Morning. We need a CNC lathe with two spindles and two tool turrets, for shops that turn hydraulic valve bodies from 40 and 45 mm bar. The parts are up to 75 mm long. The back of one should be finished while the front of the next is being cut, and finished parts should come out without an operator. Plan for 40 machines a year and a build cost under €180,000.

Cuts go up to 4 kN at the tool. I want 4,500 rpm at both spindles, 5,000 rpm at powered tools, rapids of 25 m/min, at least 12 tools ready on each turret, and milling up to 40 mm either side of centre on one of them. Diameters should stay within 0.02 mm over a shift. Customers already own A2-5 chucks and BMT-40 holders, so those faces are fixed. Their bar loaders stand at the left end.

The bay is 5.3 m long and 3.4 m deep; the operator's panel may reach into the aisle while it is in use. Our crane lifts 12.5 t. The site has 220 V three-phase at 250 A, and 6 bar air. The operator needs a clear opening 700 mm wide. Chips go into the customer's 850 mm high bins. The coolant tank must come out at the front for cleaning without taking covers off. Guarding goes to ISO 23125. Coolant and hot chips get everywhere, so assume that from the start.

**Design reasoning**

**What the valve bodies and the bay ask for**

A 4 kN cut on 45 mm bar needs 4,000 × 0.0225 = 90 N m at the spindle. Both turrets must work at the same time. Bar enters from the left, so parts and chips leave on the right.

**Design decisions**

1. **Bed at 45°.** One turret runs above the spindle line and one below it. Laid flat, the slides and covers span 1.96 m; on the slope they take about 1.55 m. A flat bed would bring the machine to about 3.4 m deep, using up the bay, and chips would lie on the way covers. On the slope they slide into the conveyor.

2. **Cabinet behind the enclosure.** It is 2.26 m wide. Set in line with the machine it breaks the length limit; turned across an end, it blocks the bar or the chips.

3. **Motors built round the spindles.** Beside the sub spindle there is no room for a belt motor, as the upper turret's hood passes within 20 mm of its hood. Both headstocks are the same casting. The built-in motor gives 11 kW at 1,000 rpm, or 105 N m, against the 90 needed. Chilled oil runs in grooves round each stator, to keep its heat out of the headstock.

4. **Bar through the chuck drive.** The spindle bore is 63.5 mm and the draw tube 60/53 mm, so 45 mm bar passes freely. The chuck cylinder's 105 cm² at 21 bar pulls 22 kN. Each chuck has its own reducing valve, so thin parts can be held more gently. Spinning jaws lose grip, so the setter must enter the top speed for each pressure, and before a chuck first turns the control must ask for that limit and keep to it.

5. **Roller rails lengthwise, box ways crosswise.** The three long axes share one rail, 1,515 mm long, used six times, and one size of drive. That choice is for cost. The cross slides carry overhung turrets, so they run on lined box ways 350 mm wide, with keepers beneath.

6. **Screw leads.** The long screws have a 16 mm lead: 30 m/min needs 1,875 rpm, and the sub spindle's 40 m/min needs 2,500. The cross screws have a 10 mm lead and reach 30 m/min at the motor's full 3,000 rpm. A 5 mm lead would give 15 m/min and fail. Long-axis thrust is 20 N m × 2π × 0.9 / 0.016 m = 7.1 kN. The cross-axis motors have brakes, because the slides would run downhill without power.

7. **Sixteen stations.** A BMT-40 foot is 78 mm wide. The disc is 410 mm across flats, so each flat is 410 × tan 11.25° = 81.6 mm wide and sixteen feet fit. The 280 mm room inside holds the tool drive.

8. **Turret lock.** A 4 kN cut at 295 mm radius twists the disc with 1,180 N m. At the inner coupling teeth, about 102 mm out, that is 11.5 kN, and their 30° flanks turn it into 6.6 kN of lift. The lock piston presses with 264 cm² × 35 bar = 92 kN.

9. **Y slide on the upper turret.** It travels −45 to +65 mm, square to the slope.

10. **Unloader over a belt.** A swinging arm takes the part from the sub spindle and drops it about 70 mm onto a belt through the right end wall. The fingers close from 56 to 36 mm. Two fingers of 125 N at a friction of 0.15 hold 37 N; a 45 × 75 mm steel part weighs about 9 N.

11. **Chip conveyor at 60°.** It rises 815 mm. At 30° it would be 0.94 m longer and overrun the bay. Tank and conveyor roll out together under the front apron; the pumps lie on their sides to stay low.

12. **Door.** It is driven by air at 1.2 bar, which shuts it with 127 N, and a pressure-sensitive edge reverses it. It locks during a cycle.

**How each family is made at 40 machines a year**

- **Bed, saddles, slides, headstocks and turret housings:** GJL-300 castings, stress-relieved and milled. The bed is cast full-mould, with 32 mm walls and 25 mm ribs. Faces carry 4 mm of stock, the bed's 7 mm.
- **Spindles, tool discs and turret shafts:** 42CrMo4, turned, with ground seats.
- **Gears and coupling rings:** 20MnCr5, carburised and ground.
- **Covers and enclosure:** laser-cut and folded sheet, so no press tools to pay for. Way covers and slide hoods are stainless, the enclosure mostly powder-coated DC01. Bends normally have an inside radius of one thickness; those longer than 2,650 mm get 6 mm.
- **Enclosure frame:** mostly 60 × 60 × 4 tube, sawn and welded.

**Bought**

Rails, ball screws, motors, bearings, chucks and cylinders, tool holders, gripper, conveyor belt, pumps, hydraulic and air units, chiller, drives and control.

**Order of assembly**

1. Level the bed; fit rails and blocks.
2. Build the screw drives aside, set them, then fit saddles and lower covers.
3. Fit cross slides, keepers and gibs.
4. Build turrets and headstocks aside; bolt on, align, and fit chucks.
5. Fit hoods, headstock wall and welded frame.
6. Hang the door; fit panels and unloader.
7. Roll in tank and conveyor.
8. Add control station, cabinet and services; pipe, wire, fill and test.

**Check against the brief**

- **Bar and part sizes:** met. The passage is 53 mm and the gripper takes 36 to 56 mm. With the sub spindle fully back there is 77 mm from the back of the gripper's fingers to the jaws, which just clears a 75 mm part. The fingers swing in across the spindle line, so until then the part may stick out of the jaws by 53 mm at most; a 75 mm part must be held at least 22 mm deep.
- **Bar loaders:** open. Bar enters the left end wall 1,420 mm above the floor; can the buyer's loaders be set that high? If not, they need taller stands.
- **Parts out without an operator:** to be tested. They drop onto the belt and must push a flap aside at the outlet; the box that catches them is not included.
- **Front and back at once:** to be tested with a real part.
- **4 kN cut:** spindle torque met up to 1,000 rpm, at 105 N m, and long-axis thrust met, at 7.1 kN. The lower cross slide misses the target: 2 kN of radial force leaves 2.5 kN of its rated 4.5 kN, which carries about 360 kg up the slope before friction. Turret, slide and hood weigh over 400 kg with a full set of tools, so heavy cuts use the motor's short-time thrust. Before release it needs the upper cross slide's motor: 12 N m × 2π × 0.9 / 0.01 m = 6.8 kN, enough for about 690 kg. That one is 80 mm longer, so the saddle's apron, the enclosure's front and the chip chute must make room; whether chips still slide down the flatter chute is to be tested. The upper cross slide has that motor but also carries the Y slide; outside cuts push it up the slope, but boring presses it down, so if its load proves to be over 690 kg, it needs a stronger one for boring with 2 kN of radial force. The Y slide misses the target: on the upper turret the cut acts along its screw and leaves 0.5 kN of its rated 4.5 kN, enough for about 75 kg, and the turret weighs more. Before release it needs a motor rated for 4 kN plus the weight of turret and slide on the slope, to be sized once they are weighed. The present one ends 3 mm under its hood, so for a longer one the hood and the cables above it must make room. Until then such cuts need the motor's brake on, which is to be tested.
- **Speeds:** rapids met, the slowest at 30 m/min. The motors allow spindles 5,000 rpm and driven tools 6,000 rpm, but the limits of the greased bearings and bevel gears must be checked before release. Chucks and their cylinders must be ordered for the spindle speed, and customers' own chucks rated for it.
- **Tools and milling:** met; 16 stations each, and 45 mm on the shorter side of centre.
- **0.02 mm over a shift:** to be tested.
- **Length:** met; 4.8 m, counting the pedal cables on the floor.
- **Depth:** met with the panel folded and the cabinet shut, at about 3.0 m; the cabinet's doors reach about 1.1 m further back when they open, which is beyond the bay. Can the buyer keep 1.2 m free behind the bay while they are open, 0.7 m for the doors and 0.5 m to get out past them? If not, the cabinet must change before release.
- **Mass:** 11.0 t estimated against the crane's 12.5 t, without oil, coolant and lifting gear; to be weighed.
- **Supply:** current not shown; 60 kW at a power factor of 0.8 draws 197 A of the 250 A, but the loads that run together must still be added up. Air is used at 6 bar or less.
- **Opening:** met; 825 mm, and 800 at the lock tongue.
- **Chip bin:** met; the outlet's lowest corner is 942 mm up.
- **Tank removal:** to be tested. No covers come off, but the conveyor's lid passes only about 3 mm under the apron, so it takes a level floor and carefully set roller stems.
- **A2-5 and BMT-40 faces:** fit not shown. Each station has a 40 mm bore, 12 mm keyways and four M8 threads 70 × 62 mm apart; compare these with customers' holders, and the spindle nose with ISO 702-1.
- **ISO 23125, and keeping coolant and chips out:** to be tested. Whether the window and the 2 mm door sheet stop a jaw thrown at full speed must be worked out first.
- **Cost:** not costed; the €180,000 limit stays open until the parts are priced. Shared rails and drives, and folded sheet, serve it.

Trade-offs I accept: the unloader can swing in only with the upper turret at least 630 mm from the left end of its 840 mm travel, so that turret waits. Bar under 36 mm, or a part turned below that where the fingers grip it, needs other fingers. Each turret needs one washer ground to fit at assembly, and its coupling dowels need holes jig-bored to 0.02 mm.

The model below still has the two weaker motors, and the parts around them don't yet make room for longer ones.

design.py (build123d, millimetres) builds the pieces and their assembly, and ends with product, the parts list, where each made piece names the folder of its shop programs. Part 1 of 12:

FILE: design.py
"""Twin-spindle, twin-turret CNC lathe on a 45 degree slant bed.

Frames: the machine's (x along the spindles, y to the rear, z up); the slant's (x, u up the slope, w square off it, with the
origin on the spindle line); and one for each unit that is used more than once (feed drive, box way, spindle, turret).
"""

import functools
import math
from typing import NamedTuple

from build123d import *


# ---------------------------------------------------------------- main sizes and travels
AXIS_HEIGHT, SLANT_ANGLE = 1420, 45
MAIN_NOSE_X, NOSE_TO_NOSE = -690, 1148
SUB_NOSE_X = MAIN_NOSE_X + NOSE_TO_NOSE
UPPER_DISC_X, LOWER_DISC_X, TURRET_U = -40, -65, 495
X_STROKE, B_STROKE, DOOR_STROKE = 210, 920, 840
Z1_RANGE, Z2_RANGE, Y_RANGE = (-480, 360), (-455, 385), (-45, 65)
SHEET, PLATE, LOOSE, PLAY, PRESS, TIGHT = 2, 3, 0.2, 0.04, 0.02, 0.04
LONG_PANEL, LONG_BEND = 2650, 6  # longer bends are made on a wide die, with this inside radius
STOCK, BED_STOCK, DRAFT, LEAD_IN = 4, 7, 1, 1  # machining stock and draft of the castings; chamfer on bores and shaft ends

# ---------------------------------------------------------------- bed and long guides
BED_X, BED_Y, BED_FOOT_Z, BED_CHIN_Z = (-1562, 1650), (80, 1130), 150, 400
BED_WALL, BED_RIB, BED_BAYS, BED_WEB_Y = 32, 25, 7, 600
BED_TOP_U, BED_STEP_U, BED_NOSE_U = 900, -290, -830
PAD_HEIGHT, PAD_HALF, RAIL_SHOULDER, CHANNEL_DEPTH, CHANNEL_HALF, MOTOR_WELL = 20, 35, 7, 55, 95, 100
GUTTER_X = (1500, 1540)  # it drains the screw channels and motor wells down the slope into the chip conveyor
BED_CORES, LIFTING_BAR, LUG_HEIGHT, FOOT_THREAD = [(340, 480), (860, 480), (860, 1050)], 90, 60, (30, 3.5)
FOOT_PLACES = [(x, y) for x in (-1480, -460, 550, 1570) for y in (BED_Y[0] - 45, BED_Y[1] + 45)]
RAIL_START, RAIL_LENGTH, RAIL_PITCH, RAIL_HOLES = -395, 1515, 105, 15
RAIL_WIDTH, RAIL_HEIGHT, BLOCK_TOP = 45, 38, 60  # rail 45, flange block 45
SADDLE_PLATE, HEADSTOCK_SEAT_W, DECK = 28, -230, 50
LOWER_RIB_U, UPPER_RIB_U = (-275, -245), (194, 222)


class Track(NamedTuple):
    rails_u: tuple
    foot_w: float
    blocks_x: tuple
    nut_x: float
    thread: float

    @property
    def middle_u(self):
        return sum(self.rails_u) / 2

    @property
    def top_w(self):
        return self.foot_w + BLOCK_TOP


Z_THREAD, B_THREAD = 1006, 1095  # a Z nut meets its buffer 4 past each end of the travel, with 21 or more of rail left
Z1_TRACK = Track((300, 780), -460, (200, 665), 752, Z_THREAD)
Z2_TRACK = Track((-760, -380), -550, (175, 640), 727, Z_THREAD)
B_TRACK = Track((-170, 110), -460, (620, 1020), 1105, B_THREAD)
TRACKS = (Z1_TRACK, B_TRACK, Z2_TRACK)


# ---------------------------------------------------------------- feed drives and box ways
class Servo(NamedTuple):
    square: float
    length: float
    circle: float
    spigot: float
    spigot_height: float
    shaft: float
    shaft_length: float
    screw: int


Z_SERVO = Servo(180, 260, 200, 114.3, 3.2, 35, 79, 12)  # servo 180
X1_SERVO = Servo(130, 260, 145, 110, 6, 24, 55, 8)  # servo 130
SHORT_SERVO = X1_SERVO._replace(length=180)
INDEX_SERVO = X1_SERVO._replace(length=205)
TOOL_SERVO = Z_SERVO._replace(length=280)
MOTOR_PLUGS = (-8, 14)  # power and encoder, across the encoder's cap
MOTOR_COLLAR_Z = (14, 30)
SHAFT_KEY, HUB_KEY = (6, 6, 22, 3.5), (10, 6, 28, 3.5)  # DIN 6885: width, height, length, depth in the shaft; the low one is for hollow shafts
LOW_KEY = (6, 4, 20, 2.5)  # on the ball screws: bearing and locknut pass over it
END_KEYS = {20: SHAFT_KEY, 24: (8, 7, 25, 4), 35: (10, 8, 32, 5)}  # by the diameter of a shaft's end


class Feed(NamedTuple):
    screw: float
    lead: float
    journal: float
    nut: float
    nut_length: float
    flange: float
    flange_thick: float
    flats: float
    circle: float
    angles: tuple
    housing_top: float
    motor_z: float
    coupling: tuple
    servo: Servo


LONG_FEED = Feed(40, 16, 25, 63, 110, 93, 14, 70, 78, (-45, -15, 15, 45), 65, 170, (68, 65), Z_SERVO)  # ball nut 40
CROSS_FEED = Feed(32, 10, 25, 50, 70, 80, 12, 62, 65, (-45, 0, 45), 47, 145, (56, 58), X1_SERVO)  # ball nut 32
FEED_HEIGHT, FEED_BEARING, FEED_BEARING_WIDTH, FEED_CAP, FEED_FLANGE, NUT_HOUSING = 50, 62, 30, 12, 18, 56
CAP_NIP = 0.4  # the outer rings of a fixed bearing stand this far out of their seat, so the cap clamps them at their least width, 0.24 under
FEED_END, FEED_END_Z, LOCKNUT_END_Z, FEED_FOOT, FOOT_THICK, BUFFER_SEAT = 20, 85, 52, 75, 22, 48
Z_BRACKET_X, X1_BRACKET_U, X2_BRACKET_U, Y_BRACKET_W, Y_SCREW_U = 1140, 770, -620, -68, 770
X1_THREAD, X2_THREAD, Y_THREAD = 426, 332, 212
X1_NUT_Z, X2_NUT_Z, Y_NUT_Z, OVERTRAVEL, STRETCH_GAP = -120, -26, -91, 2, 1
STACK_OFFSET = 475
UPPER_X, LOWER_X = UPPER_DISC_X + STACK_OFFSET, LOWER_DISC_X + STACK_OFFSET
WAY_SPAN, WAY_THICK, WAY_STEM, WAY_HEIGHT = (95, 175), 35, 153, 60
SLIDE_HALF, SLIDE_THICK, KEEPER, KEEPER_SCREW_X, LINER, SCREW_CHANNEL = 205, 45, 20, 194, 1.5, 80
GIB, GIB_TAPER, OIL_WAY, OIL_GROOVE, GALLERY_Y, DISTRIBUTOR = 9, 0.01, 5, (4, 0.8), 20, (56, 24, 18)
OIL_OUTLETS, OIL_PIPE = (-16, 0, 16), (4, 15)  # pipe: diameter and bend radius
KEEPER_OIL_X = 189
GIB_STUD, GIB_NUT, GIB_STANDOFF = (8, 55, 12), (13, 6.8), 26  # stud: thread, length, depth in the slide; nut: flats, height
LONG_SLIDE, SHORT_SLIDE = 450, 320
X1_WAY_W, X1_SLIDE_U, X1_WAY_U = -285, 655, (228, 895)
X2_WAY_W, X2_SLIDE_U, X2_WAY_U, LOWER_NOSE_U = -205, -575, (-745, -192), -215
Y_WAY_U, Y_SLIDE_W, COLUMN_TOP_W = 700, -20, 205

# ---------------------------------------------------------------- spindle unit: z out of the nose, y off the bed
SPINDLE_BORE, BAR_BORE, DRAW_TUBE = 63.5, 53, 60
NOSE_PILOT, NOSE_HEIGHT, NOSE_TAPER, NOSE_FLANGE, NOSE_CIRCLE, BUTTON, BUTTON_ANGLE = 82.563, 13, 7.125, 133, 104.8, 15.9, 105  # A2-5 nose
CHUCK, CHUCK_FACE, DRAW_STROKE, WEDGE_SLOPE, WEDGE_R, JAW_Z = 169, 91, 12, 0.23, 36, 56
MAIN_JAW_ANGLE, SUB_JAW_ANGLE = 125, 45
CHUCK_COVER = (80, 3)  # the chip cover round the bore lies this far below the face
JAW_SEAT, SERRATION, JAW_SLOT = CHUCK_FACE + 1, 1.5, 12  # jaw 6 in: serration 1.5 x 60 degrees, slot 12
CARTRIDGE, CARTRIDGE_FLANGE, CARTRIDGE_SEAT = 204, 260, 180
COVER_Z, FLANGE_Z, HEADSTOCK_Z = (-52, -12), (-135, -108), (-520, -142)
HEADSTOCK_HALF, HEADSTOCK_FOOT, JACKET, STATOR, ROTOR, ROTOR_SEAT = 150, 148, 240, 210, 130, 85
FRONT_SEAT, REAR_SEAT, BRAKE_SEAT, ADAPTER_SEAT, SHRINK = (90, 140), (80, 125), 77, 76, 0.06
ROLLER_Z, THRUST_Z, REAR_ROLLER_Z, REAR_COVER_Z, JACKET_Z, ROTOR_Z = -94, -157, -564, -545, -195, (-455, -235)
ENCODER_Z, BRAKE_Z, ADAPTER_Z, CYLINDER_Z, UNION_Z = (-605, -590), (-640, -605), (-680, -640), (-780, -680), (-870, -785)
COOLING_Z, COOLING_GROOVES, COOLING_GROOVE, JACKET_RINGS_Z, JACKET_RING = (-445, -245), 6, (24, 6), (-490, -212), (233, 4)
LEAK_PUMP = ((40, 160), (-278, -226), 170)  # the catch pot under the sub spindle's union: across, height and length
UNION_PORTS_Y, JACKET_END_Z, CYLINDER_PILOT, COVER_NIP = -85, HEADSTOCK_Z[0] + 8, (130, 4), 0.2
BORE_TAPER, TAPER_BORED = 1 / 12, ("Front roller bearing", "Rear roller bearing")
SEAL_GAP, REAR_LIP_Z, RETAINER_Z, GREASE_ANGLE = 0.5, -584, (-526, -513), 110  # gap seals before and behind the rear bearing
LABYRINTH_BORE, LABYRINTH_Z, DRAIN_ANGLE, LEADS_PLACE = 111, (-48, -30), 215, (89, 150)
SETTER_SPOTS, SETTER_BODY, SETTER_CAP, SETTER_LEVER_ANGLE, SETTER_LINK = ((-35, -175), (0, -195)), (68, 30), (66, 54), 12, (9, 5, 1.2)  # diameter and height; link: pitch, width, wire
SETTER_CHAIN = [(22, -24, 46), (21, -60, 44), (18, -98, 39), (11, -115, 30), (4, -98, 22), (5, -62, 24), (5, -33, 26)]  # it hangs in a loop from the cap to the body

# ---------------------------------------------------------------- turret unit: z from the disc to the motors, x to the work
STATIONS, DISC_FLATS, DISC_WIDTH, DISC_ROOM = 16, 410, 100, 280
TOOL_BORE, TOOL_HOLES, KEY_WIDTH, KEY_DEPTH = 40, (70, 62), 12, 4  # BMT-40 face
KEY_PLACES, JET_PLACES, JET_LEAN, JET_LENGTH = ((0, 31), (0, -31), (29, 0)), ((-22, 64), (22, 64)), 4, 48
CUT_OFF_HEAD, CUT_OFF_HEIGHT, BLADE_SLOT, CUT_OFF_HOLES = (-64, 13), 66, (-46, -31), ((-54, -24, 4), 52)
DRUM, DRUM_FLARE, BLOCK_Z = 290, 306, (150, 245)
TOOL_REACH, BORING_HEIGHT = 90, 85  # over the tool face: the X stroke takes the turning tip 10 and the boring holder's axis 5 past the spindle line
PIN_HOLES, DISC_WEB_Z = ((38, 17), (-20, -31), (-20, 31), (20, 31)), 32
HOLDER_GALLERY = (PIN_HOLES[1][0], 14)
CURVIC_TEETH, CURVIC_Z, CURVIC_DEPTH, CURVIC_ROOT, CURVIC_FLANK, CURVIC_R, LOCK_STROKE = 32, 87, 4, 2.5, 30, (95, 110, 112, 124), 5
LOCK_BORE, LOCK_BOSS, GLAND, SEAL_Z, GLAND_SEAL_Z, SEAL_DEPTH, SEAL_WIDTH = 250, 170, 185, (102, 116.5), 98.5, 7.5, 6.2
DRUM_JOINT_Z, GLAND_Z, LOCK_FLOOR_Z, RING_SEAT, RING_Z, DISC_SEAL = 80, (86, 107), 130, 120, 70, (220, 250, 15)
LOCK_PORT, UNLOCK_PORT, SWITCH_PLACE, GUIDE_PIN_PLACE, UNLOCK_R, UNLOCK_Z = (116, 150), (126, 130), (117, 210), (105, 270), 78, 141  # radius and angle
INDEX_FRONT_Z, INDEX_REAR_Z, INDEX_GEAR_Z, INDEX_NUT_Z, PINION_Z, PINION_BEARING_Z = 134, 215, (160, 180), 185, (158, 182), 204
PORT_RING, GLAND_RING, GLAND_RING_Z, PIPE_GAP, PIPE_SPIGOT = (8, 2), (140, 2), 105.6, 3, (16, 61)
REAR_SEAL, REAR_SEAL_Z, WAVE_SPRING, BEARING_FLOAT = (90, 110, 12), 234, (124, 116, 0.8, 3.5), 1  # spring: outside, bore, strip, fitted height
LOCK_THRUST, LOCK_THRUST_Z, PROBE, GREASE_PORT = (140, 180), 151, (5, 117), (-40, -63)
QUILL_Z, QUILL_ARM, QUILL_PILOT, DRIVE_BEARINGS_Z, RADIAL_BEARINGS_X = (-36, 300), (-50, 112), 98, (45, 288), (39, 100)
BEVEL_BORE, BEVEL_FLATS, BEVEL_FACE, BEVEL_BACK, TANG_SLOT, TANG_R, QUILL_CAP = 18, 15, 19, RADIAL_BEARINGS_X[0], 6.4, (120, 132), (60, 7)
INDEX_MODULE, INDEX_TEETH, PINION_TEETH, BEVEL_MODULE, BEVEL_TEETH, BACKLASH = 2, 95, 19, 2.5, 22, 0.12
PINION_Y = INDEX_MODULE * (INDEX_TEETH + PINION_TEETH) / 2
INDEX_SHAFT, QUILL, INDEX_MOTOR_Z, TOOL_MOTOR_Z, TURRET_FOOT, TURRET_FOOT_HALF = 110, 76, 295, 590, 160, 140
NECK_X, NECK_Y = (-TURRET_FOOT, 45), (-76, 153)
INDEX_FLANGE, TOOL_FLANGE = 17, 20  # under the two motors
UPPER_BLOCK_Z, UPPER_STRIP_X, BLOCK_FRONT, BLOCK_STEP, BLOCK_HOLES_Z = 228, (-245, NECK_X[1]), 150, (182, (-116, -44)), (166, 198)  # step: its face, and its span
UPPER_BLOCK = [(-180, -155), (BLOCK_FRONT - 24, -155), (BLOCK_FRONT, -151), (BLOCK_FRONT, BLOCK_STEP[1][0]), *[(BLOCK_STEP[0], y) for y in BLOCK_STEP[1]],
               (155, BLOCK_STEP[1][1]), (155, 100), (110, 155), (-180, 155)]
LOWER_BLOCK = [(190, 100), (146, 155), (-130, 155), (-198, 92), (-198, -80), (-130, -155), (110, -155), (155, -100), (155, 10), (190, 35)]
BLOCK_TOP_W, COOLANT_PORT = 155, (165, 65)
COOLANT_INLET, COOLANT_CROSSING_Z = {-1: (31, -63, INDEX_MOTOR_Z), 1: (100, 65, BLOCK_Z[1])}, 217  # inside the hood, by the turret's side
UPPER_TOOLING = {15: "Driven holder", 10: "Cut-off holder", 4: "Turning holder"}
LOWER_TOOLING = {7: "Driven holder", 2: "Turning holder", 13: "Boring holder"}

LOCKNUTS = {  # thread, pitch, outside, width
    "Screw locknut": (25, 1.5, 40, 20),
    "Front locknut": (90, 2, 112, 24), "Rear locknut": (80, 2, 100, 22), "Index locknut": (110, 2, 145, 19), "Gear locknut": (12, 1, 24, 6),
}
BEARINGS = {  # what it is, bore, outside, width
    "Screw bearing": ("ball screw support bearing pair 25TAC62", 25, FEED_BEARING, FEED_BEARING_WIDTH),
    "Front roller bearing": ("double-row cylindrical roller bearing NN3018 K P4, taper bore 1:12", *FRONT_SEAT, 37),
    "Thrust bearing": ("angular-contact bearing pair 7018 DB P4", *FRONT_SEAT, 48),
    "Rear roller bearing": ("double-row cylindrical roller bearing NN3016 K P4, taper bore 1:12", *REAR_SEAT, 34),
    "Index front bearing": ("deep-groove ball bearing 61822", 110, 140, 16),
    "Index rear bearing": ("deep-groove ball bearing 61820", 100, 125, 13),
    "Pinion bearing": ("deep-groove ball bearing pair 61908 C3", 40, 62, 24),
    "Drive shaft bearing": ("sealed angular-contact bearing 7005 2RZ", 25, 47, 12),
}
BALLS = {"Index front bearing": 8, "Index rear bearing": 7}  # an outer ring that slides in its seat is located by its groove and balls

# ---------------------------------------------------------------- way covers and hoods, as (u, w); the sheet lies right of each line
WALL_X, COVER_LAP, FIXED_COVER_X, COVER_GAP = -830, 25, (1030, 1835), 7
LOWER_FIXED_X, COVER_RUNNER, COVER_WIPER, FIXED_LEG = 998, (780, 20), (12, 0.2, 218), 676  # runner: length, width; wiper: width, squeeze, length
UPPER_COVER = [(200, -360), (890, -360), (1003, 320)]
MIDDLE_COVER = [(-200, -325), (-200, -309), (-160, -290), (50, -290), (50, -312)]
LOWER_COVER = [(-890, -480), (-873, -456), (-280, -361)]
LOWER_STRIP = [(-296, -356), (-296, -335), (-180, -335), (-180, -316)]
UPPER_STRIP = [(38, -284.5), (70, -284.5), (190, -374), (224, -374)]  # like the lower one, it lies under the cover above it and over the cover below it
RUNNER, LEDGE_X, LEDGE_STRIPS, LEDGE_ALONG = SHORT_SLIDE, -1290, 9, 664
X2_COVER = [(X2_WAY_U[1], -268), (X2_WAY_U[1], -155), (-420, -155)]
COVER_STRIP_X = 190
COVER_POSTS_X = (1200, 1600)
UPPER_HOOD_X, UPPER_HOOD = (208, 852), [(185, -230), (185, 262), (768, 262), (780, 270), (822, 270), (966, 150)]  # the roof ends in a raised band, and falls behind it to the cover
LOWER_HOOD_X, LOWER_HOOD_LEAN = (200, 827), 1.5  # its face leans back from the turret
LOWER_HOOD = [(-932, -172), (-932, -132), (-898, 37), (-669, 266), (-380, 266), (-340, 202), (-385, 115), (-385, -88), (-400, -108), (-400, -149)]  # undercut for the sub spindle's hood
CHEEK_X, FAR_CHEEK_X, LOWER_APRON = 198, 668, [(-954, -400), (-954, -178), (-718, -178)]
SUB_HOOD, SUB_HOOD_END_Z = [(-168, -282), (-168, 110), (-110, 168), (110, 168), (168, 110), (168, -282)], -940
SUB_HOOD_TAB = (24, 160)
SLATS_X, SLATS_U, SLATS_W, SLATS, SLAT_PITCH, SLAT_STEP = (210, 234), (187, 448), (-206, 160), 6, 43, 2.5
EDGE_STRIP_X, EDGE_STRIP_W = (UPPER_HOOD_X[0], SLATS_X[1] + 13), (SLATS_W[0] - 5, 232)

# ---------------------------------------------------------------- enclosure, as (y, z)
LEFT_X, RIGHT_X, REAR_Y, ROOF_Z, ROOF_LIP_Y = -1812, 1900, 1300, 2420, 150
SILL_Y, SILL_Z, APRON_Z, APRON_X = -540, 546, 388, (-1792, 1885)
FRONT_Y, POST_Y, POST_X, SEAM_X, RIB_DEPTH = -700, -725, (215, 340), 1293, 32
FRONT = [(FRONT_Y, 780), (FRONT_Y, 2158), (-582, 2303)]
RIGHT_SKIN = [(-505, SILL_Z), (SILL_Y, SILL_Z), *FRONT, (ROOF_LIP_Y - SHEET, 2388), (ROOF_LIP_Y - SHEET, ROOF_Z - SHEET)]
POST_SKIN = [(-565, 550), (POST_Y, 783), (POST_Y, 2159), (-580, 2361), (ROOF_LIP_Y - 4, ROOF_Z)]
LEFT_SKIN = [(-445, SILL_Z), (-480, SILL_Z), (-480, 590), (-620, 817), (-620, 2116), (-500, 2242), (328, 2242), (328, 2335)]
DOOR_SKIN = [(-500, 560), (-552, 560), *FRONT, (135, 2408), (135, 2340), (294, 2340), (294, 2386)]
DOOR_X, TRIM_WIDTH, DOOR_RIB_Z, SAFETY_EDGE = (-1686, -646), 78, 2262, (14, 20)
BAFFLE_GAP, EDGE_LEAD, EDGE_LOOP, EDGE_INLET = 6, (110, 2395), (-1190, 310), (-1725, 2262)
BAR_HOLE, OUTLET_Y, OUTLET_Z, FLAP_Z, FLAP_LAP, HINGE_HEIGHT, HINGE_HALF = 70, (-650, -470), (854, 1015), (944, 1119), 12, 16, 45
WINDOW_X, WINDOW_Z, WINDOW_R, PANE, PANE_LAP = (-1297, -826), (1106, 1805), 45, 12, 25
HANDLE_X, HANDLE_Z, LOCK_Z = -742, (1040, 1620), 1530
TUBE, TUBE_WALL, BEAM_Y, BEAM_HEIGHT = 60, 4, 330, 120
BASE_RAIL_Z, TOP_RAIL_Z = SILL_Z - PLATE - TUBE / 2, ROOF_Z - SHEET - TUBE / 2
FRAME_X, FRAME_Y = (LEFT_X + SHEET + TUBE / 2, RIGHT_X - SHEET - TUBE / 2), REAR_Y - SHEET - TUBE / 2
REAR_POSTS_X, LEDGES_X, OUTRIGGER_Y, END_RAIL_Y = (FRAME_X[0], -390, -280, 770, FRAME_X[1]), (-1180, 44, 1190), 130, -480
DOOR_RAIL_X, DOOR_RAIL_Z, TRACK_Y, SLIDERS_X, SHOE_HEIGHT = (-1700, 230), 2370, -529, (-1560, -750), 12
TRACK_TOP_Z, TRACK_CAP_Y, DOOR_KEEPER_X = SILL_Z + 8, (TRACK_Y - 3, TRACK_Y + 11), (-1445, -865)  # a keeper under the door hooks under the track's cap
DOOR_ROD, DOOR_CYLINDER_X = (260, 2305), (262, 1222)
NICHE_Y, NICHE_Z, NICHE_DEPTH, LAMP_Z, LAMP_LEAD_Y = (-110, 460), (1715, 1935), 80, 1868, 370
TOWER_PLACE, TOWER_LENS_Z, TOWER_LENS, POST_SEAM_Z = (1830, -540), 2535, 62, 878
NAME_PLATE, DATA_PLATE = ((1370, 1827), (2041, 2148)), ((1131, 1242), (1405, 1577))
UNLOADER_COVER = [(-440, 2000), (-318, 1653), (-334, 1616), (-416, 1558), (-416, 1529), (-505, 1470), (FRONT_Y + SHEET, 1470)]
UNLOADER_AXIS, UNLOADER_X, UNLOADER_ARM_X, UNLOADER_STROKE, PARTS_BELT_Z = (-560, 1600), 1775, 1530, 1340, 860
PARTS_BELT_X, TUNNEL_X = (1440, 1930), 1720  # the belt ends outside the end wall, over a box on the tank's deck
UNLOADER_PADS_X, UNLOADER_REACH = (365, 1875), math.dist(UNLOADER_AXIS, (0, AXIS_HEIGHT))
PICK_ANGLE = math.degrees(math.atan2(-UNLOADER_AXIS[0], AXIS_HEIGHT - UNLOADER_AXIS[1]))  # of the arm, with its gripper on the spindle line
STOP_LEVER, STOP_LEVER_X, STOP_R, STOP_BRACKET_Z = (58, 24), 1645, 44, (1645, 1725)  # at the slide's left end a lever on the shaft meets a stop at that angle
UNLOADER_ARM, SWING_SHAFT, SWING_KEY = 12, 25, (8, 7, 20, 4)
GRIPPER, GRIPPER_OPENING, FINGER_STROKE, FINGER, FINGER_FOOT = (50, 60, 40), 56, 10, (6, 20, 30), (38, 46)  # finger: thickness, width, length; its foot in the guide
VALVE_PLACES, SUB_VALVE_PLACE, FLUSH_PLACE, HOSE_BEAD = ((185, 1620), (250, 1625)), (-120, 138), (625, 1875), 19
LONG_HOSE = [(-790, 185, 1620), (-745, 168, 1627), (-735, 125, 1660), (-735, 20, 1715), (-735, -70, 1755), (-735, -205, 1745)]
SHORT_HOSE = [(-790, 250, 1625), (-730, 238, 1623), (-610, 125, 1590), (-545, 50, 1572), (-532, 15, 1562)]
SUB_HOSE = [(546, -12.7, 1602.4), (503, -36, 1608), (480, -100, 1600), (470, -140, 1558), (492, -140, 1482), (500, -140, 1438)]

# ---------------------------------------------------------------- control station
PENDANT_X, PENDANT_Y, PENDANT_Z, DESK_TOP_Z, DESK_EDGE = (418, 1014), (-830, -735), (936, 1756), 1306, (-1240, 1062)
PENDANT_SKIN = [(PENDANT_Y[1], PENDANT_Z[0] + 30), (PENDANT_Y[1], PENDANT_Z[0]), (DESK_EDGE[0], PENDANT_Z[0]), DESK_EDGE, (PENDANT_Y[0], DESK_TOP_Z),
                (PENDANT_Y[0], PENDANT_Z[1]), (PENDANT_Y[1], PENDANT_Z[1]), (PENDANT_Y[1], PENDANT_Z[1] - 30)]
PIVOT, PIVOT_PIN, PIVOT_Z, ARM_Z, ARM_R, SWIVEL = (300, -778), 20, (1060, 1200), (956, 1055, 1280), 45, 75
ARM_KNEE_X, PIVOT_PLATE_Y, PENDANT_SEAM_Y = 371, (POST_Y + 12, POST_Y + 24), DESK_EDGE[0] + 30
PIVOT_HEAD, PIVOT_JOURNAL, PIVOT_TOP_Z, CORE_DRAFT, CORE_PRINT = 28, 22, 1228, 3, 30
PIVOT_CABLE_HOLE = (PIVOT[0] + 4, ARM_Z[2] - 24)
DISPLAY, KEYPAD, BLANK = ((443, 843), (1382, 1714)), ((849, 990), (1378, 1609)), ((849, 988), (1614, 1710))
TRAY_X, TRAY_Z, SWITCH_PANEL = (578, 842), (965, 1052), ((-260, 260), (-458, -18))
SCREEN, PORT_PLACES, PIVOT_TONGUE, SOCKET_PLACE = ((468, 818), (1424, 1682)), ((444, 1329), (988, 1329)), 17, (-20, -400)
PANEL_DEVICES = [("Emergency stop", (-180, -385)), ("Feed hold button", (-212, -280)), ("Cycle start button", (-152, -280))]
SELECTORS, SMALL_BUTTONS = ((-201, -113, -39, 24, 84, 155, 216), -55), ((72, 140, 210), -418)
PANEL_KEYS = [((-217, -185, -153), [-127]), ((-217, -153, -48), [-190]), ((-96, 0), [-150]), ((165, 197, 229), (-145, -175, -225)),
              ((-96, -64, -32, 0), (-265, -298)), ((44, 69, 94, 119, 144, 169), (-298, -326, -370)), ([229], (-285, -315, -345))]
PEDALS_X, PEDAL_Y = (-406, -262), -803

# ---------------------------------------------------------------- tank and chip conveyor
TANK_X, TANK_Y, TANK_Z, TANK_ARCH_X, TANK_ARCH_Z = (-1683, 2087), (-680, -40), (157, 380), (-712, 361), 217
TANK_FEET, TANK_ROLLER = [(x, y) for x in (-1610, -760, 2030) for y in (-640, -90)], 63
TANK_PORTS = [(-540, 184), (-540, 320)]  # level glasses in the left end, as (y, z); the lower one is the drain plug too
HOOKS_X, TANK_NOTCH = (-900, -726, 375, 480), 12
BEARER_X = 1710  # a tube on the tank's floor under the conveyor, short of its knee
PUMP_BAY, PUMPS_Y, PUMP_AXIS = (-1300, -415), (-305, -130), 75  # the pumps lie in a dry corner of the tank, so that all of it passes under the apron
CONVEYOR_Y, CASING_DEPTH, CONVEYOR_SLOPE, KNEE_BEND, NECK_BEND, BELT_R, SIDE_PLATE = (-360, -60), 160, 60, 160, 260, 38, 4
CASING_Z, CASING_RIB, CONVEYOR_MOTOR, KNEE_X = (300, 1115), (35, 22), (2662, 1365), 1949
BELT_DROP, LINKS_R, APRON_R, CLEAT, CLEATS, TRACK_WIDTH = 10, (22, 41), (29, 35), (3, 25), 33, 12  # the belt runs below the casing's middle
BELT_RISE = 19  # from the knee to the head it runs this much higher, so the returning cleats pass 26 over the pan and leave a finger whole
CHAIN_PITCH, CHAIN_LINKS, SPROCKET_TEETH, MOTOR_SLOT = 12.7, 68, 25, (-20, 2)  # chain 08B; the motor slides in slots to take it up
HEAD_Z, CHAIN_CENTRES = CASING_Z[1] - BELT_DROP + BELT_RISE, (CHAIN_LINKS - SPROCKET_TEETH) * CHAIN_PITCH / 2
TAIL_SHAFT, HEAD_SHAFT = (-820, CASING_Z[0] - BELT_DROP), (CONVEYOR_MOTOR[0] + math.sqrt(CHAIN_CENTRES ** 2 - (CONVEYOR_MOTOR[1] - HEAD_Z) ** 2), HEAD_Z)
NECK_BEND_X = KNEE_X + (CASING_Z[1] - CASING_Z[0]) / math.tan(math.radians(CONVEYOR_SLOPE))
TAKE_UP, TAIL_BEND = 40, 55  # of the tail shaft; of the pan round the tail
TAIL_END_X, DRAIN_SLOT, DRAINS_X, DRAIN_Z = TAIL_SHAFT[0] - TAKE_UP - 67, (4, 26), (-680, 1720, 31), 329  # slots let the coolant out at the upper run
LIP_X, LIP_END, HEAD_HOOD_END, OUTLET_BEND, HEAD_EYE = 2698, (2762, 980), (2887, 1040), 30, (2783, 968)
LID_SEAMS_X, LID_SCREWS_X, LUG_Z = (KNEE_X - 170, 2250, 2582), ((2010, 2240, 5), (2260, 2335, 3)), (850, 918)
STOP_BOX_PLACE, STOP_BOX = (2815, -150, CASING_Z[1] + CASING_DEPTH / 2), (68, 55)
CHAIN_Y, BELT_WHEELS_Y, BELT_SHAFT, SPROCKET_HUB, TOOTH_FLANK = -400, (-316, -104), 20, (40, 18), 22
SEAM_GAP, GUARD_END, GUARD_R, GUARD_Y, LEG_X, LEG_Z, STAND_X, STAND_Z = 0.4, (2820, 1074), 80, (-418, -368.5), 2410, (290, 1050), (2475, 2760), 1262
SIDE_Y, STRUT, CASTOR_WHEEL, CASTOR_TRAIL, SOCKET_HEIGHT = (CONVEYOR_Y[0] + 22, CONVEYOR_Y[1] - 22), (2158, 572), 100, 30, 55
STAND_Y, GUARD_STAY, SHAFT_HOLE = (CONVEYOR_Y[0] - 6, CONVEYOR_Y[1] + 6), ((2730, 2750), (1195, 1235)), 28

# ---------------------------------------------------------------- cabinet and services at the rear
class Gear(NamedTuple):
    what: str
    grams: int
    width: float
    height: float
    depth: float
    places: list
    on: str = "Mounting plate"


CABINET_X, CABINET_Z, CABINET_FRONT_Y, DOOR_DEPTH, CABINET_SWING = (-358, 1898), (543, 2343), 1655, 20, 110
CABINET_MIDDLE, HINGES_Z, MOUNTING_PLATE_Y, CABINET_LIP, MULLION = sum(CABINET_X) / 2, (793, 2093), REAR_Y + 25, 20, (70, 25)
CABINET_LOCKS, LOCK_CAM, ISOLATOR, ISOLATOR_SHAFT, DOOR_SEAL = {"first": (60, -620), "second": (60, 620)}, 42, (930, 307), 8, 10
STIFFENER, STIFFENER_FACE = (40, 35), ((90, 1085), (-875, 875))  # width and depth; a frame inside each door keeps its edges within 0.5 under the seal's 0.15 N/mm
DRIVES_Z, DIN_Z, TERMINALS_Z, POWER_RAIL_X, POWER_RAIL_DEPTH, DIN_X, DIN_RAIL = 1850, 1300, 760, (220, 1430), 25, (-190, 750), (35, 7.5)  # EN 60715 top-hat rail
DUCT_X, DUCTS_Z, DUCT, DUCT_SLOT, DUCT_PITCH = (-215, 1565), (1520, 1050), (80, 100), 14, 25
EARTH_BAR_X, EARTH_BAR_Z, EARTH_BAR, EARTH_STUDS, MAINS_INLET = (1100, 1480), 760, (30, 5), 8, (1700, 1400)
MOUNTING_PLATE_X, PLATE_SEATS_Z, PLATE_SEAT = (-312, 1876), (612, 1440, 2150), 60
SHELF_ARMS_X, CABINET_ARMS_X, SHELF_Z, WALL_UNITS_Z = (-1740, -1060, -410), (-200, 770, 1750), SILL_Z + 2, 1440
MANIFOLD_Z, CHILLER_HEIGHT, VALVE_BLOCK, COOLANT_INLETS = 470, 760, (220, 70, 80), (-40, 40)
OIL_VALVES_X, OIL_VALVE_Y, OIL_VALVE_Z, GAUGE = (50, 210), 110, (400, 460), 63  # the two outer valves of the rear row serve the chucks
SWITCHGEAR = {
    "Main breaker": Gear("moulded-case main switch and breaker 3 x 225 A, lockable, with door shaft", 2500, 105, 165, 90, [(1700, 1750)]),
    "Line reactor": Gear("line reactor and filter 200 A", 32000, 260, 240, 190, [(1640, 820)]),
    "Contactor": Gear("contactor 3 x 200 A, coil 24 V", 2400, 120, 160, 140, [(1700, 1300)]),
    "Controller": Gear("CNC control unit with I/O, 24 V 60 W", 3000, 260, 240, 120, [(-75, DRIVES_Z)]),
    "Terminal rail": Gear("terminal strip 1000 long, 160 terminals and earth blocks on their rail", 3500, 1000, 50, 55, [(500, TERMINALS_Z)]),
    "Supply module": Gear("regenerative supply module 220 V 55 kW", 25000, 300, 380, 260, [(760, DRIVES_Z)], "Power rail"),
    "Spindle drive": Gear("spindle drive 15 kW", 7500, 150, 380, 260, [(295, DRIVES_Z), (1355, DRIVES_Z)], "Power rail"),
    "Servo drive": Gear("three-axis servo drive 3 x 3 kW, or one axis of 5.5 kW with its outputs in parallel", 5800, 108, 380, 260, [(x, DRIVES_Z) for x in (540, 980, 1210, 425, 1095)], "Power rail"),
    "Control supply": Gear("power supply 220 V to 24 V 20 A", 1900, 110, 125, 125, [(-100, DIN_Z)], "DIN rail"),
    "Safety relay": Gear("configurable safety relay 24 V: two-channel inputs for two stop buttons, door, door edge and outlet flap, and six safe outputs", 600, 90, 100, 115, [(100, DIN_Z)], "DIN rail"),
    "Branch breakers": Gear("row of circuit breakers, 3 x 32 A, 2 x 6 A and 2 x 2 A", 900, 126, 90, 75, [(275, DIN_Z)], "DIN rail"),
    "Starter bank": Gear("six motor starters with overload release 6 A behind a line contactor 3 x 32 A with mirror contact, coils 24 V", 4850, 335, 170, 100, [(550, DIN_Z)], "DIN rail"),
}
SEPARATE_GEAR = {name: gear for name, gear in SWITCHGEAR.items() if name != "Supply module"}  # that one comes on its power rail


# ---------------------------------------------------------------- cables, pipes and hoses
class Stock(NamedTuple):
    d: float
    finish: str


ORANGE, GREY, BLUE = "#e2701c rubber", "#8c9094 rubber", "#1f5fa8 rubber"
MAINS_CABLE, PHASE_CORE, EARTH_CORE, EARTH_WIRE = Stock(42, "black rubber"), Stock(17, "black rubber"), Stock(14, "#9fbf2a rubber"), Stock(7, "#9fbf2a rubber")
SPINDLE_CABLE, TOOL_CABLE, SERVO_CABLE, ENCODER_CABLE = Stock(18, ORANGE), Stock(14, ORANGE), Stock(12, ORANGE), Stock(8, "#3f9a4c rubber")
MOTOR_CABLE, CONTROL_CABLE, SENSOR_CABLE, DC_CABLE = Stock(10, "black rubber"), Stock(8, GREY), Stock(6, "#e3c62f rubber"), Stock(6, "#23377d rubber")
BRANCH_CABLE, DATA_CABLE, BONDING_CORE, EDGE_CABLE = Stock(13, "black rubber"), Stock(6, GREY), EARTH_CORE._replace(d=12), Stock(4, GREY)
OIL_LINE, SWING_LINE, COOLING_LINE, WAY_OIL_TUBE = Stock(12, "black rubber"), Stock(10, "black rubber"), Stock(12, "#8f2f2a rubber"), Stock(6, "white plastic")
DRAIN_HOSE, DRAIN_INLET = Stock(22, "black rubber"), (-200, -165, 410)  # bore 16; on the power pack's lid, over its oil
PUMP_PIPE, COOLANT_LINE, NOZZLE_PIPE, AIR_TUBE, THIN_AIR_TUBE = Stock(22, BLUE), Stock(15, BLUE), Stock(12, BLUE), Stock(8, "#58aee0 plastic"), Stock(6, "#58aee0 plastic")
LINE_GAP, LAYER, FIXED_BEND = 2, 9, 45  # between neighbours; from a chain's middle to each of its two layers; radius where nothing flexes
LOW_TRAY_Z, HIGH_TRAY_Y, HIGH_TRAY_Z, TRAY_LANE_Y, OVER_COVER_Z, BEHIND_BEAM_Y = 1609, 1030, 2252, 1168, 2383, 435
LOW_ROW_Z, HIGH_ROW_Z, SIDE_ROW_Z, FLOOR_ROW_Y = 2205, HIGH_TRAY_Z + 3 * LAYER, 1850, 1350  # where the cables leave the cabinet
FRONT_LOOM_X, FRONT_LOOM_Y, FRONT_LOOM_Z, SUB_LOOM_X = 1050, -450, 2240, 1375
RISER_TRAY_X, MAIN_LOOM_Z, MAIN_LOOM_W, FRONT_TRAY_Z = 1783, 1732, -200, FRONT_LOOM_Z - 15
BYPASS_X, BYPASS_Y, BYPASS_WIDTH = -1755, (770, 860), 100  # where the headstock's lines pass the end of the upper way cover's travel
LOOP_TOP, LOOP_CENTRE, LOOP_CLAMP = 123, -100, (-85, 825)  # the free loop to a turret, in the turret's frame
CORD_BIGHT, CORD_COIL = (735, -1250, 1075), [(788, -1262, 965), (821, -1205, 860), (893, -1080, 778), (963, -900, 820), (1020, -815, 885), (1030, -785, 1000)]
CORD_TAIL = [(1028, -785, 1100), (1028, -785, 1406)]
PEDAL_LOOP = [(-520, -460), (-610, -635), (-820, -745), (-1220, -795), (-1545, -745), (-1700, -665), (-1795, -510), (-1860, -280), (-1700, 300), (-1100, 800), (-150, 950)]
PUMP_CABLE = [(-1750, -60, 200), (-1745, 80, 70), (-1650, 300, 6), (-1050, 720, 6), (0, 880, 6)]
CONVEYOR_CABLE = [(2545, -165, 1360), (2530, -165, 1300), (2470, -150, 1274), (2462, -30, 1240), (2440, -5, 1050), (2220, -5, 720), (2060, -5, 450), (1950, 80, 60), (1800, 350, 7), (1200, 900, 7)]
STOP_CABLE = [(2815, -116, 1215), (2815, -70, 1215), (2760, -30, 1205), (2560, -20, 1190), (2470, 10, 1060), (2232, 10, 716), (2072, 10, 446), (1962, 92, 56), (1812, 362, 4), (1212, 914, 4)]

# ---------------------------------------------------------------- frames
ORIGIN = Location()
SLANT = Pos(0, 0, AXIS_HEIGHT) * Rot(SLANT_ANGLE, 0, 0)
LEVEL = SLANT.inverse()
PX, NX, PY, NY, PZ, NZ = (1, 0, 0), (-1, 0, 0), (0, 1, 0), (0, -1, 0), (0, 0, 1), (0, 0, -1)
CUT = Mode.SUBTRACT


def frame(origin, z, x=None):
    return Plane(origin, x_dir=x or (PY if abs(z[0]) > 0.99 else Vector(PX) - Vector(z) * z[0]), z_dir=z).location


def point(at, *place):
    return [round(v, 4) for v in (at * Pos(*place or (0, 0, 0))).position]


def heading(at, way=PZ):
    return [round(v, 6) for v in (at * Pos(*way)).position - at.position]


def dx(mm):
    return mm, 0, 0


def dy(mm):
    return 0, mm, 0


def dz(mm):
    return 0, 0, mm


def lift(z):
    return Pos(0, 0, z)


def upright(u, w):
    return tuple((SLANT * Pos(0, u, w)).position)[1:]


def slanted(y, z):
    return tuple((LEVEL * Pos(0, y, z)).position)[1:]


def polar(r, angle):
    return r * math.cos(math.radians(angle)), r * math.sin(math.radians(angle))


def about(middle, half):
    return middle - half, middle + half


def grown(span, by):
    return span[0] - by, span[1] + by


def spread(first, last, count):
    return [first + (last - first) * k / (count - 1) for k in range(count)]


def long_feed_frame(track):
    return frame((Z_BRACKET_X, track.middle_u, track.foot_w - CHANNEL_DEPTH + FEED_HEIGHT), PX, PY)


def on_line(a, b, x, along, off=0):
    """A place on the sheet from a to b of a section across x, with z out of its left face."""
    way = (Vector(0, *b) - Vector(0, *a)).normalized()
    out = Vector(PX).cross(way)
    return frame(Vector(x, *a) + way * along + out * off, tuple(out), PX)


def on_back_leg(along, off=0):
    """As (u, w): a place up the upper covers' back leg, and off it toward the work."""
    return tuple(on_line(*UPPER_COVER[1:], 0, along, off).position)[1:]


def feed_motor_place(axis):
    """On its drive, turned so that its plugs face the cables."""
    feed = CROSS_FEED if axis[0] in "xy" else LONG_FEED
    return lift(feed.motor_z) * Rot(0, 0, {"x1 axis": 180, "y axis": 90}.get(axis, 0))


def tool_motor_place(side):
    return TOOL_MOTOR * Rot(0, 0, 90 * side)


def station(k):
    """A tool face of the disc: z out of it, x along the turret's axis."""
    return Rot(0, 0, 360 * k / STATIONS) * frame((DISC_FLATS / 2, 0, 0), PX, PZ)


X1_FEED = frame((UPPER_X, X1_BRACKET_U, X1_WAY_W - CROSS_FEED.housing_top), PY, NX)
X2_FEED = frame((LOWER_X, X2_BRACKET_U, X2_WAY_W - CROSS_FEED.housing_top), NY, PX)
Y_FEED = frame((UPPER_X, Y_SCREW_U, Y_BRACKET_W), PZ, NX)
X1_WAY = frame((UPPER_X, X1_SLIDE_U, X1_WAY_W), PY, NX)
X2_WAY = frame((LOWER_X, X2_SLIDE_U, X2_WAY_W), NY, PX)
Y_WAY = frame((UPPER_X, Y_WAY_U, Y_SLIDE_W), PZ, NX)
MAIN_SPINDLE, SUB_SPINDLE = frame((MAIN_NOSE_X, 0, 0), PX, PY), frame((SUB_NOSE_X, 0, 0), NX, NY)
UPPER_TURRET, LOWER_TURRET = frame((UPPER_DISC_X, TURRET_U, 0), PX, NY), frame((LOWER_DISC_X, -TURRET_U, 0), PX, PY)
RADIAL, INDEX_MOTOR, TOOL_MOTOR = frame((0, 0, 0), PX, PZ), Pos(0, PINION_Y, INDEX_MOTOR_Z), Pos(0, 0, TOOL_MOTOR_Z)
DESK = on_line(DESK_EDGE, (PENDANT_Y[0], DESK_TOP_Z), sum(PENDANT_X) / 2, math.dist(DESK_EDGE, (PENDANT_Y[0], DESK_TOP_Z)))
TOWER = on_line(*RIGHT_SKIN[4:6], TOWER_PLACE[0], TOWER_PLACE[1] - FRONT[2][0])
HINGES = [[frame((x + side * 8, CABINET_FRONT_Y + DOOR_DEPTH + 8, z), (0, 0, side), (side, 0, 0)) for z in HINGES_Z] for x, side in zip(CABINET_X, (-1, 1))]
CABINET_DOORS = [frame((CABINET_MIDDLE, CABINET_FRONT_Y + DOOR_DEPTH, sum(HINGES_Z) / 2), (0, 0, side), (side, 0, 0)) for side in (-1, 1)]
DOOR_STUDS = [frame((x - side * 300, CABINET_FRONT_Y + DOOR_DEPTH - SHEET, EARTH_BAR_Z), NY, (side, 0, 0)) for x, side in zip(CABINET_X, (-1, 1))]
CABINET_STUD, FRAME_STUD = frame((1390, 1450, CABINET_Z[0] + SHEET), PZ, NY), frame((600, FRAME_Y, BASE_RAIL_Z - TUBE / 2), NZ, PY)
SUB_VALVE = Pos(*SUB_VALVE_PLACE, HEADSTOCK_Z[1] + SHEET + 12)
JOINTED_HOSES = {"Long coolant hose": (LONG_HOSE, frame((WALL_X, *VALVE_PLACES[0]), PX)), "Short coolant hose": (SHORT_HOSE, frame((WALL_X, *VALVE_PLACES[1]), PX)),
                 "Sub coolant hose": (SUB_HOSE, SLANT * SUB_SPINDLE * SUB_VALVE)}
POWER_PACK, CHILLER = Pos(-1400, 1485, SHELF_Z), Pos(-735, 1485, SHELF_Z)
LUBRICATOR, AIR_UNIT, COOLANT_VALVES = (frame((x, REAR_Y, WALL_UNITS_Z), PY, NX) for x in (-1640, -1040, -650))
HATCHES = (frame((LEFT_X, 760, 1350), NX, NY), frame((RIGHT_X, 760, 1350), PX, PY))
BAR_COVER = Pos(LEFT_X, 0, AXIS_HEIGHT) * Rot(0, 0, -90) * Pos(-sum(BLANK[0]) / 2, -PENDANT_Y[0], -sum(BLANK[1]) / 2)
FLAP_HINGE = frame((RIGHT_X + HINGE_HEIGHT, sum(OUTLET_Y) / 2, FLAP_Z[1]), NY, PX)
RUNNERS = [on_line(*line, WALL_X - k * RUNNER, along, -SHEET - PLAY - LINER)  # ribs of the bed that the left covers slide on
           for line, places, strips in ((UPPER_COVER[:2], (185, 665), 2), (MIDDLE_COVER[2:4], [115], 1), (LOWER_COVER[1:], (200, 578), 2)) for along in places for k in range(strips)]
LEDGE_RUNNERS = [on_line(*UPPER_COVER[1:], LEDGE_X + k * RUNNER, LEDGE_ALONG, PLAY + LINER) * Rot(180, 0, 0) for k in range(LEDGE_STRIPS)]
COVER_RUNNERS = {name: [on_line(*line, x + COVER_WIPER[0] + 1, along, -COVER_GAP) for line, along in places] for name, x, places in (  # the right covers run on these
    ("Upper", FIXED_COVER_X[0], ((UPPER_COVER[:2], 135), (UPPER_COVER[:2], 615), (UPPER_COVER[1:], LEDGE_ALONG))),
    ("Lower", LOWER_FIXED_X, ((LOWER_COVER[1:], 135), (LOWER_COVER[1:], 510))))}
COVER_WIPERS = {name: [on_line(*line, x, start + k * COVER_WIPER[2], -COVER_GAP) for line, start, count in rows for k in range(count)] for name, x, rows in (
    ("Upper", FIXED_COVER_X[0], ((UPPER_COVER[:2], 30, 3), (UPPER_COVER[1:], 12, 3))), ("Lower", LOWER_FIXED_X, ((LOWER_COVER[1:], 130, 2),)))}
APRON_WIPER = frame((LOWER_HOOD_X[0] - 3, LOWER_HOOD[0][0], LOWER_APRON[1][1]), PZ, NY)
LOWER_HOOD_FACE = Pos(LOWER_HOOD_X[0], 0, LOWER_HOOD[0][1]) * Rot(0, LOWER_HOOD_LEAN, 0)
HOOD_WIPER = frame((LOWER_HOOD_X[1] + 1, LOWER_HOOD[-1][0], X2_COVER[-1][1] + SHEET), PZ, PY)
CARRIAGE_OIL_WAY = (930, -35)  # as (x, u)

class Chain(NamedTuple):
    """A drag chain about the centre of its bend: x toward the bend, z from the run that lies in the trough to the free run."""
    at: Location
    lying: float
    free: float
    closed: bool = False
    end_side: int = 1
    width: float = 135
    height: float = 52
    wall: float = 7
    radius: float = 175

    @property
    def floor(self):
        return -self.radius - self.height / 2

    @property
    def end_seat(self):
        return self.radius + self.end_side * (self.height / 2 + CHAIN_END[1])

    @property
    def end(self):
        """The name and place of the plate at its free end."""
        return f"{'Wide' if self.width > 100 else 'Narrow'} chain end", frame((-self.free, 0, self.end_seat), dz(self.end_side), PX)

    def bolts(self, free):
        """The two bolts that come with each end."""
        run, z, way = (self.free, self.end_seat, -self.end_side) if free else (self.lying, self.floor, 1)
        return Screws(6, 8, 0, grid([CHAIN_END[0] / 2 - run], about(0, self.width / 4), [z], (0, 0, way)))


class Entry(NamedTuple):
    """A split frame that seals and grips the lines where they pass a wall; z out of the side that it is pushed in from."""
    at: Location
    length: float
    width: float
    depth: float = 2 * SHEET


CHAIN_END = (40, 4)  # length and thickness of a chain's end plate
CHAINS = {
    "Z1": Chain(Pos(1290, TRAY_LANE_Y, LOW_TRAY_Z + 201), 290, 410, end_side=-1),
    "Z2": Chain(SLANT * frame((1495, -455, -255), PY, PX), 230, 430, closed=True),
    "B": Chain(SLANT * frame((930, 112, SUB_HOOD[2][1] + PLATE + 201), PZ, NX), 465, 270, closed=True),
    "Unloader": Chain(Pos(1770, -634, 1761), 680, 50, width=60, height=22, wall=4, radius=100),
}
ENTRIES = {
    "Back cable entry": Entry(frame((610, REAR_Y, (LOW_ROW_Z + HIGH_ROW_Z) / 2), PY), 1620, 102, SHEET),  # it ends flush, before a post of the frame
    "Side cable entry": Entry(frame((CABINET_X[0], 1385, SIDE_ROW_Z), NX), 130, 30),
    "Floor cable entry": Entry(frame((550, FLOOR_ROW_Y, CABINET_Z[0]), NZ), 190, 30),
    "Pipe entry": Entry(frame((-1120, REAR_Y, 1682), PY), 1160, 224),
    "Cheek cable entry": Entry(SLANT * frame((FAR_CHEEK_X + SHEET, -880, -258), PX), 60, 44),
    "Hood cable entry": Entry(SLANT * SUB_SPINDLE * frame((24, -200, SUB_HOOD_END_Z - SHEET), NZ), 236, 32),
}

# ---------------------------------------------------------------- screws
PITCH = {4: 0.7, 5: 0.8, 6: 1, 8: 1.25, 10: 1.5, 12: 1.75, 16: 2}
CLEARANCE = {4: 4.5, 5: 5.5, 6: 6.6, 8: 9, 10: 11, 12: 13.5, 16: 17.5}
LONG_PATTERN, WIDE_CLEARANCE = 800, {5: 6.8, 6: 7.8, 10: 12.5, 12: 14.5}  # holes far apart in a panel take up the scatter of the frame behind it
CAP_HEAD = {4: 7, 5: 8.5, 6: 10, 8: 13, 10: 16, 12: 18, 16: 24}
COUNTERBORE = {4: 8, 5: 10, 6: 11, 8: 15, 10: 18, 12: 20, 16: 26}
HEX_KEY = {4: 3, 5: 4, 6: 5, 8: 6, 10: 8, 12: 10, 16: 14}
BUTTON_HEAD = {4: (7.6, 2.2, 2.5), 5: (9.5, 2.75, 3), 6: (10.5, 3.3, 4)}


class Screws(NamedTuple):
    """A pattern of screws: each place is under a head, with z out of the work; grip is what they pass before their thread."""
    d: int
    length: int
    grip: float
    places: list
    sunk: float = 0
    head: str = "Cap"

    def at(self, *frames):
        return self._replace(places=[f * p for f in frames for p in self.places])

    @property
    def clearance(self):
        long = self.grip <= 2 * PLATE and max((place.position - self.places[0].position).length for place in self.places) > LONG_PATTERN
        return (WIDE_CLEARANCE if long else CLEARANCE)[self.d]

    @property
    def name(self):
        return f"{self.head} screw M{self.d}x{self.length}"


def grid(xs, ys, zs, way=PZ):
    return [frame((x, y, z), way) for x in xs for y in ys for z in zs]


def circle(d, z, count, start=0, way=PZ):
    return [frame((*polar(d / 2, start + 360 * k / count), z), way) for k in range(count)]


def panel_screws(places, d=5, length=10, grip=SHEET):
    return Screws(d, length, grip, places, head="Button")


def motor_screws(servo):
    return Screws(servo.screw, 40 if servo.screw == 12 else 30, 14, circle(servo.circle, 14, 4, 45))


def nut_screws(feed):
    return Screws(8, 30, feed.flange_thick, [Pos(*polar(feed.circle / 2, a + side)) for side in (0, 180) for a in feed.angles])


def housing_screws(feed):
    grip = 14 if feed is LONG_FEED else 26
    return Screws(10, 40, grip, grid((-39, 39), [feed.housing_top + grip], about(-feed.flange_thick - NUT_HOUSING / 2, 14), PY), 220)


def bracket_screws(feed):
    return Screws(12, 40, FOOT_THICK, grid((-58, 58), [FOOT_THICK - FEED_HEIGHT], (20, feed.motor_z - 48), PY), 10)


def keeper_screws(length):
    return Screws(10, 85, 34 + WAY_THICK + PLAY, grid([KEEPER_SCREW_X], [34], spread(30 - length / 2, length / 2 - 30, length // 150 + 1), PY), 11)


def coupling_screws(outside, length):
    return Screws(6, 16, 6, grid([9.5 - outside / 2], [6], (9, length - 9), PY), 30)


def gib_stud(length):
    """A nut on each side of the gib's head pushes and pulls it along this stud."""
    d, long, depth = GIB_STUD
    return Screws(d, long, long - depth, grid([KEEPER_SCREW_X], [-WAY_THICK / 2], [length / 2 + long - depth]))


def rail_places(track):
    return [Pos(RAIL_START, u, track.foot_w) for u in track.rails_u]


def block_places(track):
    return [Pos(x, u, track.foot_w) for u in track.rails_u for x in track.blocks_x]


def long_nut_screws(track):
    return housing_screws(LONG_FEED).at(long_feed_frame(track) * Pos(0, 0, track.nut_x - Z_BRACKET_X))


def corner_screws(face, y, thick, inside=7):
    grip = min(thick, 5)
    return panel_screws(grid(grown(face[0], -inside), [y - grip], grown(face[1], -inside), NY), grip=grip)._replace(sunk=thick - grip)


def gear_screws(height):
    return panel_screws(grid([0], about(0, height / 2 + 10), [PLATE]), grip=PLATE)


def gear_places(name):
    gear = SWITCHGEAR[name]
    return [frame((x, MOUNTING_PLATE_Y + POWER_RAIL_DEPTH * (gear.on == "Power rail"), z), PY, NX) for x, z in gear.places]


def gear_on(carrier):
    return [gear_screws(gear.height).at(*gear_places(name)) for name, gear in SEPARATE_GEAR.items() if gear.on == carrier]


BOTH_SIDES = (ORIGIN, Rot(0, 180, 0))
RAIL_SCREWS = Screws(12, 40, 21, grid([RAIL_LENGTH / 2 + RAIL_PITCH * (k - (RAIL_HOLES - 1) / 2) for k in range(RAIL_HOLES)], [0], [21]), 17)
BLOCK_SCREWS = Screws(12, 40, 15, grid((-40, 40), (-50, 50), [BLOCK_TOP + 15]), 220)
FEED_CAP_SCREWS = Screws(6, 20, 5.5 + CAP_NIP, circle(80, -5.5, 4, 45, NZ), 6.5)
TAIL_SCREWS = Screws(12, 40, FOOT_THICK, grid((-58, 58), [FOOT_THICK - FEED_HEIGHT], [9], PY), 10)
RISER_SCREWS = Screws(16, 55, 30, grid((700, 860), (-120, -10), [HEADSTOCK_SEAT_W - 32]), 32)
HEADSTOCK_SCREWS = Screws(16, 55, 30, grid((-130, 130), [HEADSTOCK_SEAT_W + 30], (-475, -330, -185), PY))
CARTRIDGE_SCREWS = Screws(10, 40, 16, circle(232, FLANGE_Z[0] + 16, 8, 10), 11)
LABYRINTH_SCREWS = Screws(6, 45, 33, circle(186, COVER_Z[0] + 33, 6, 5), 7)
REAR_COVER_SCREWS = Screws(10, 40, 14, circle(266, HEADSTOCK_Z[0] - 14, 6, 0, NZ), 11)
JACKET_TURN = Rot(0, 0, 45)  # the jacket's first and last notch lie across from the ports
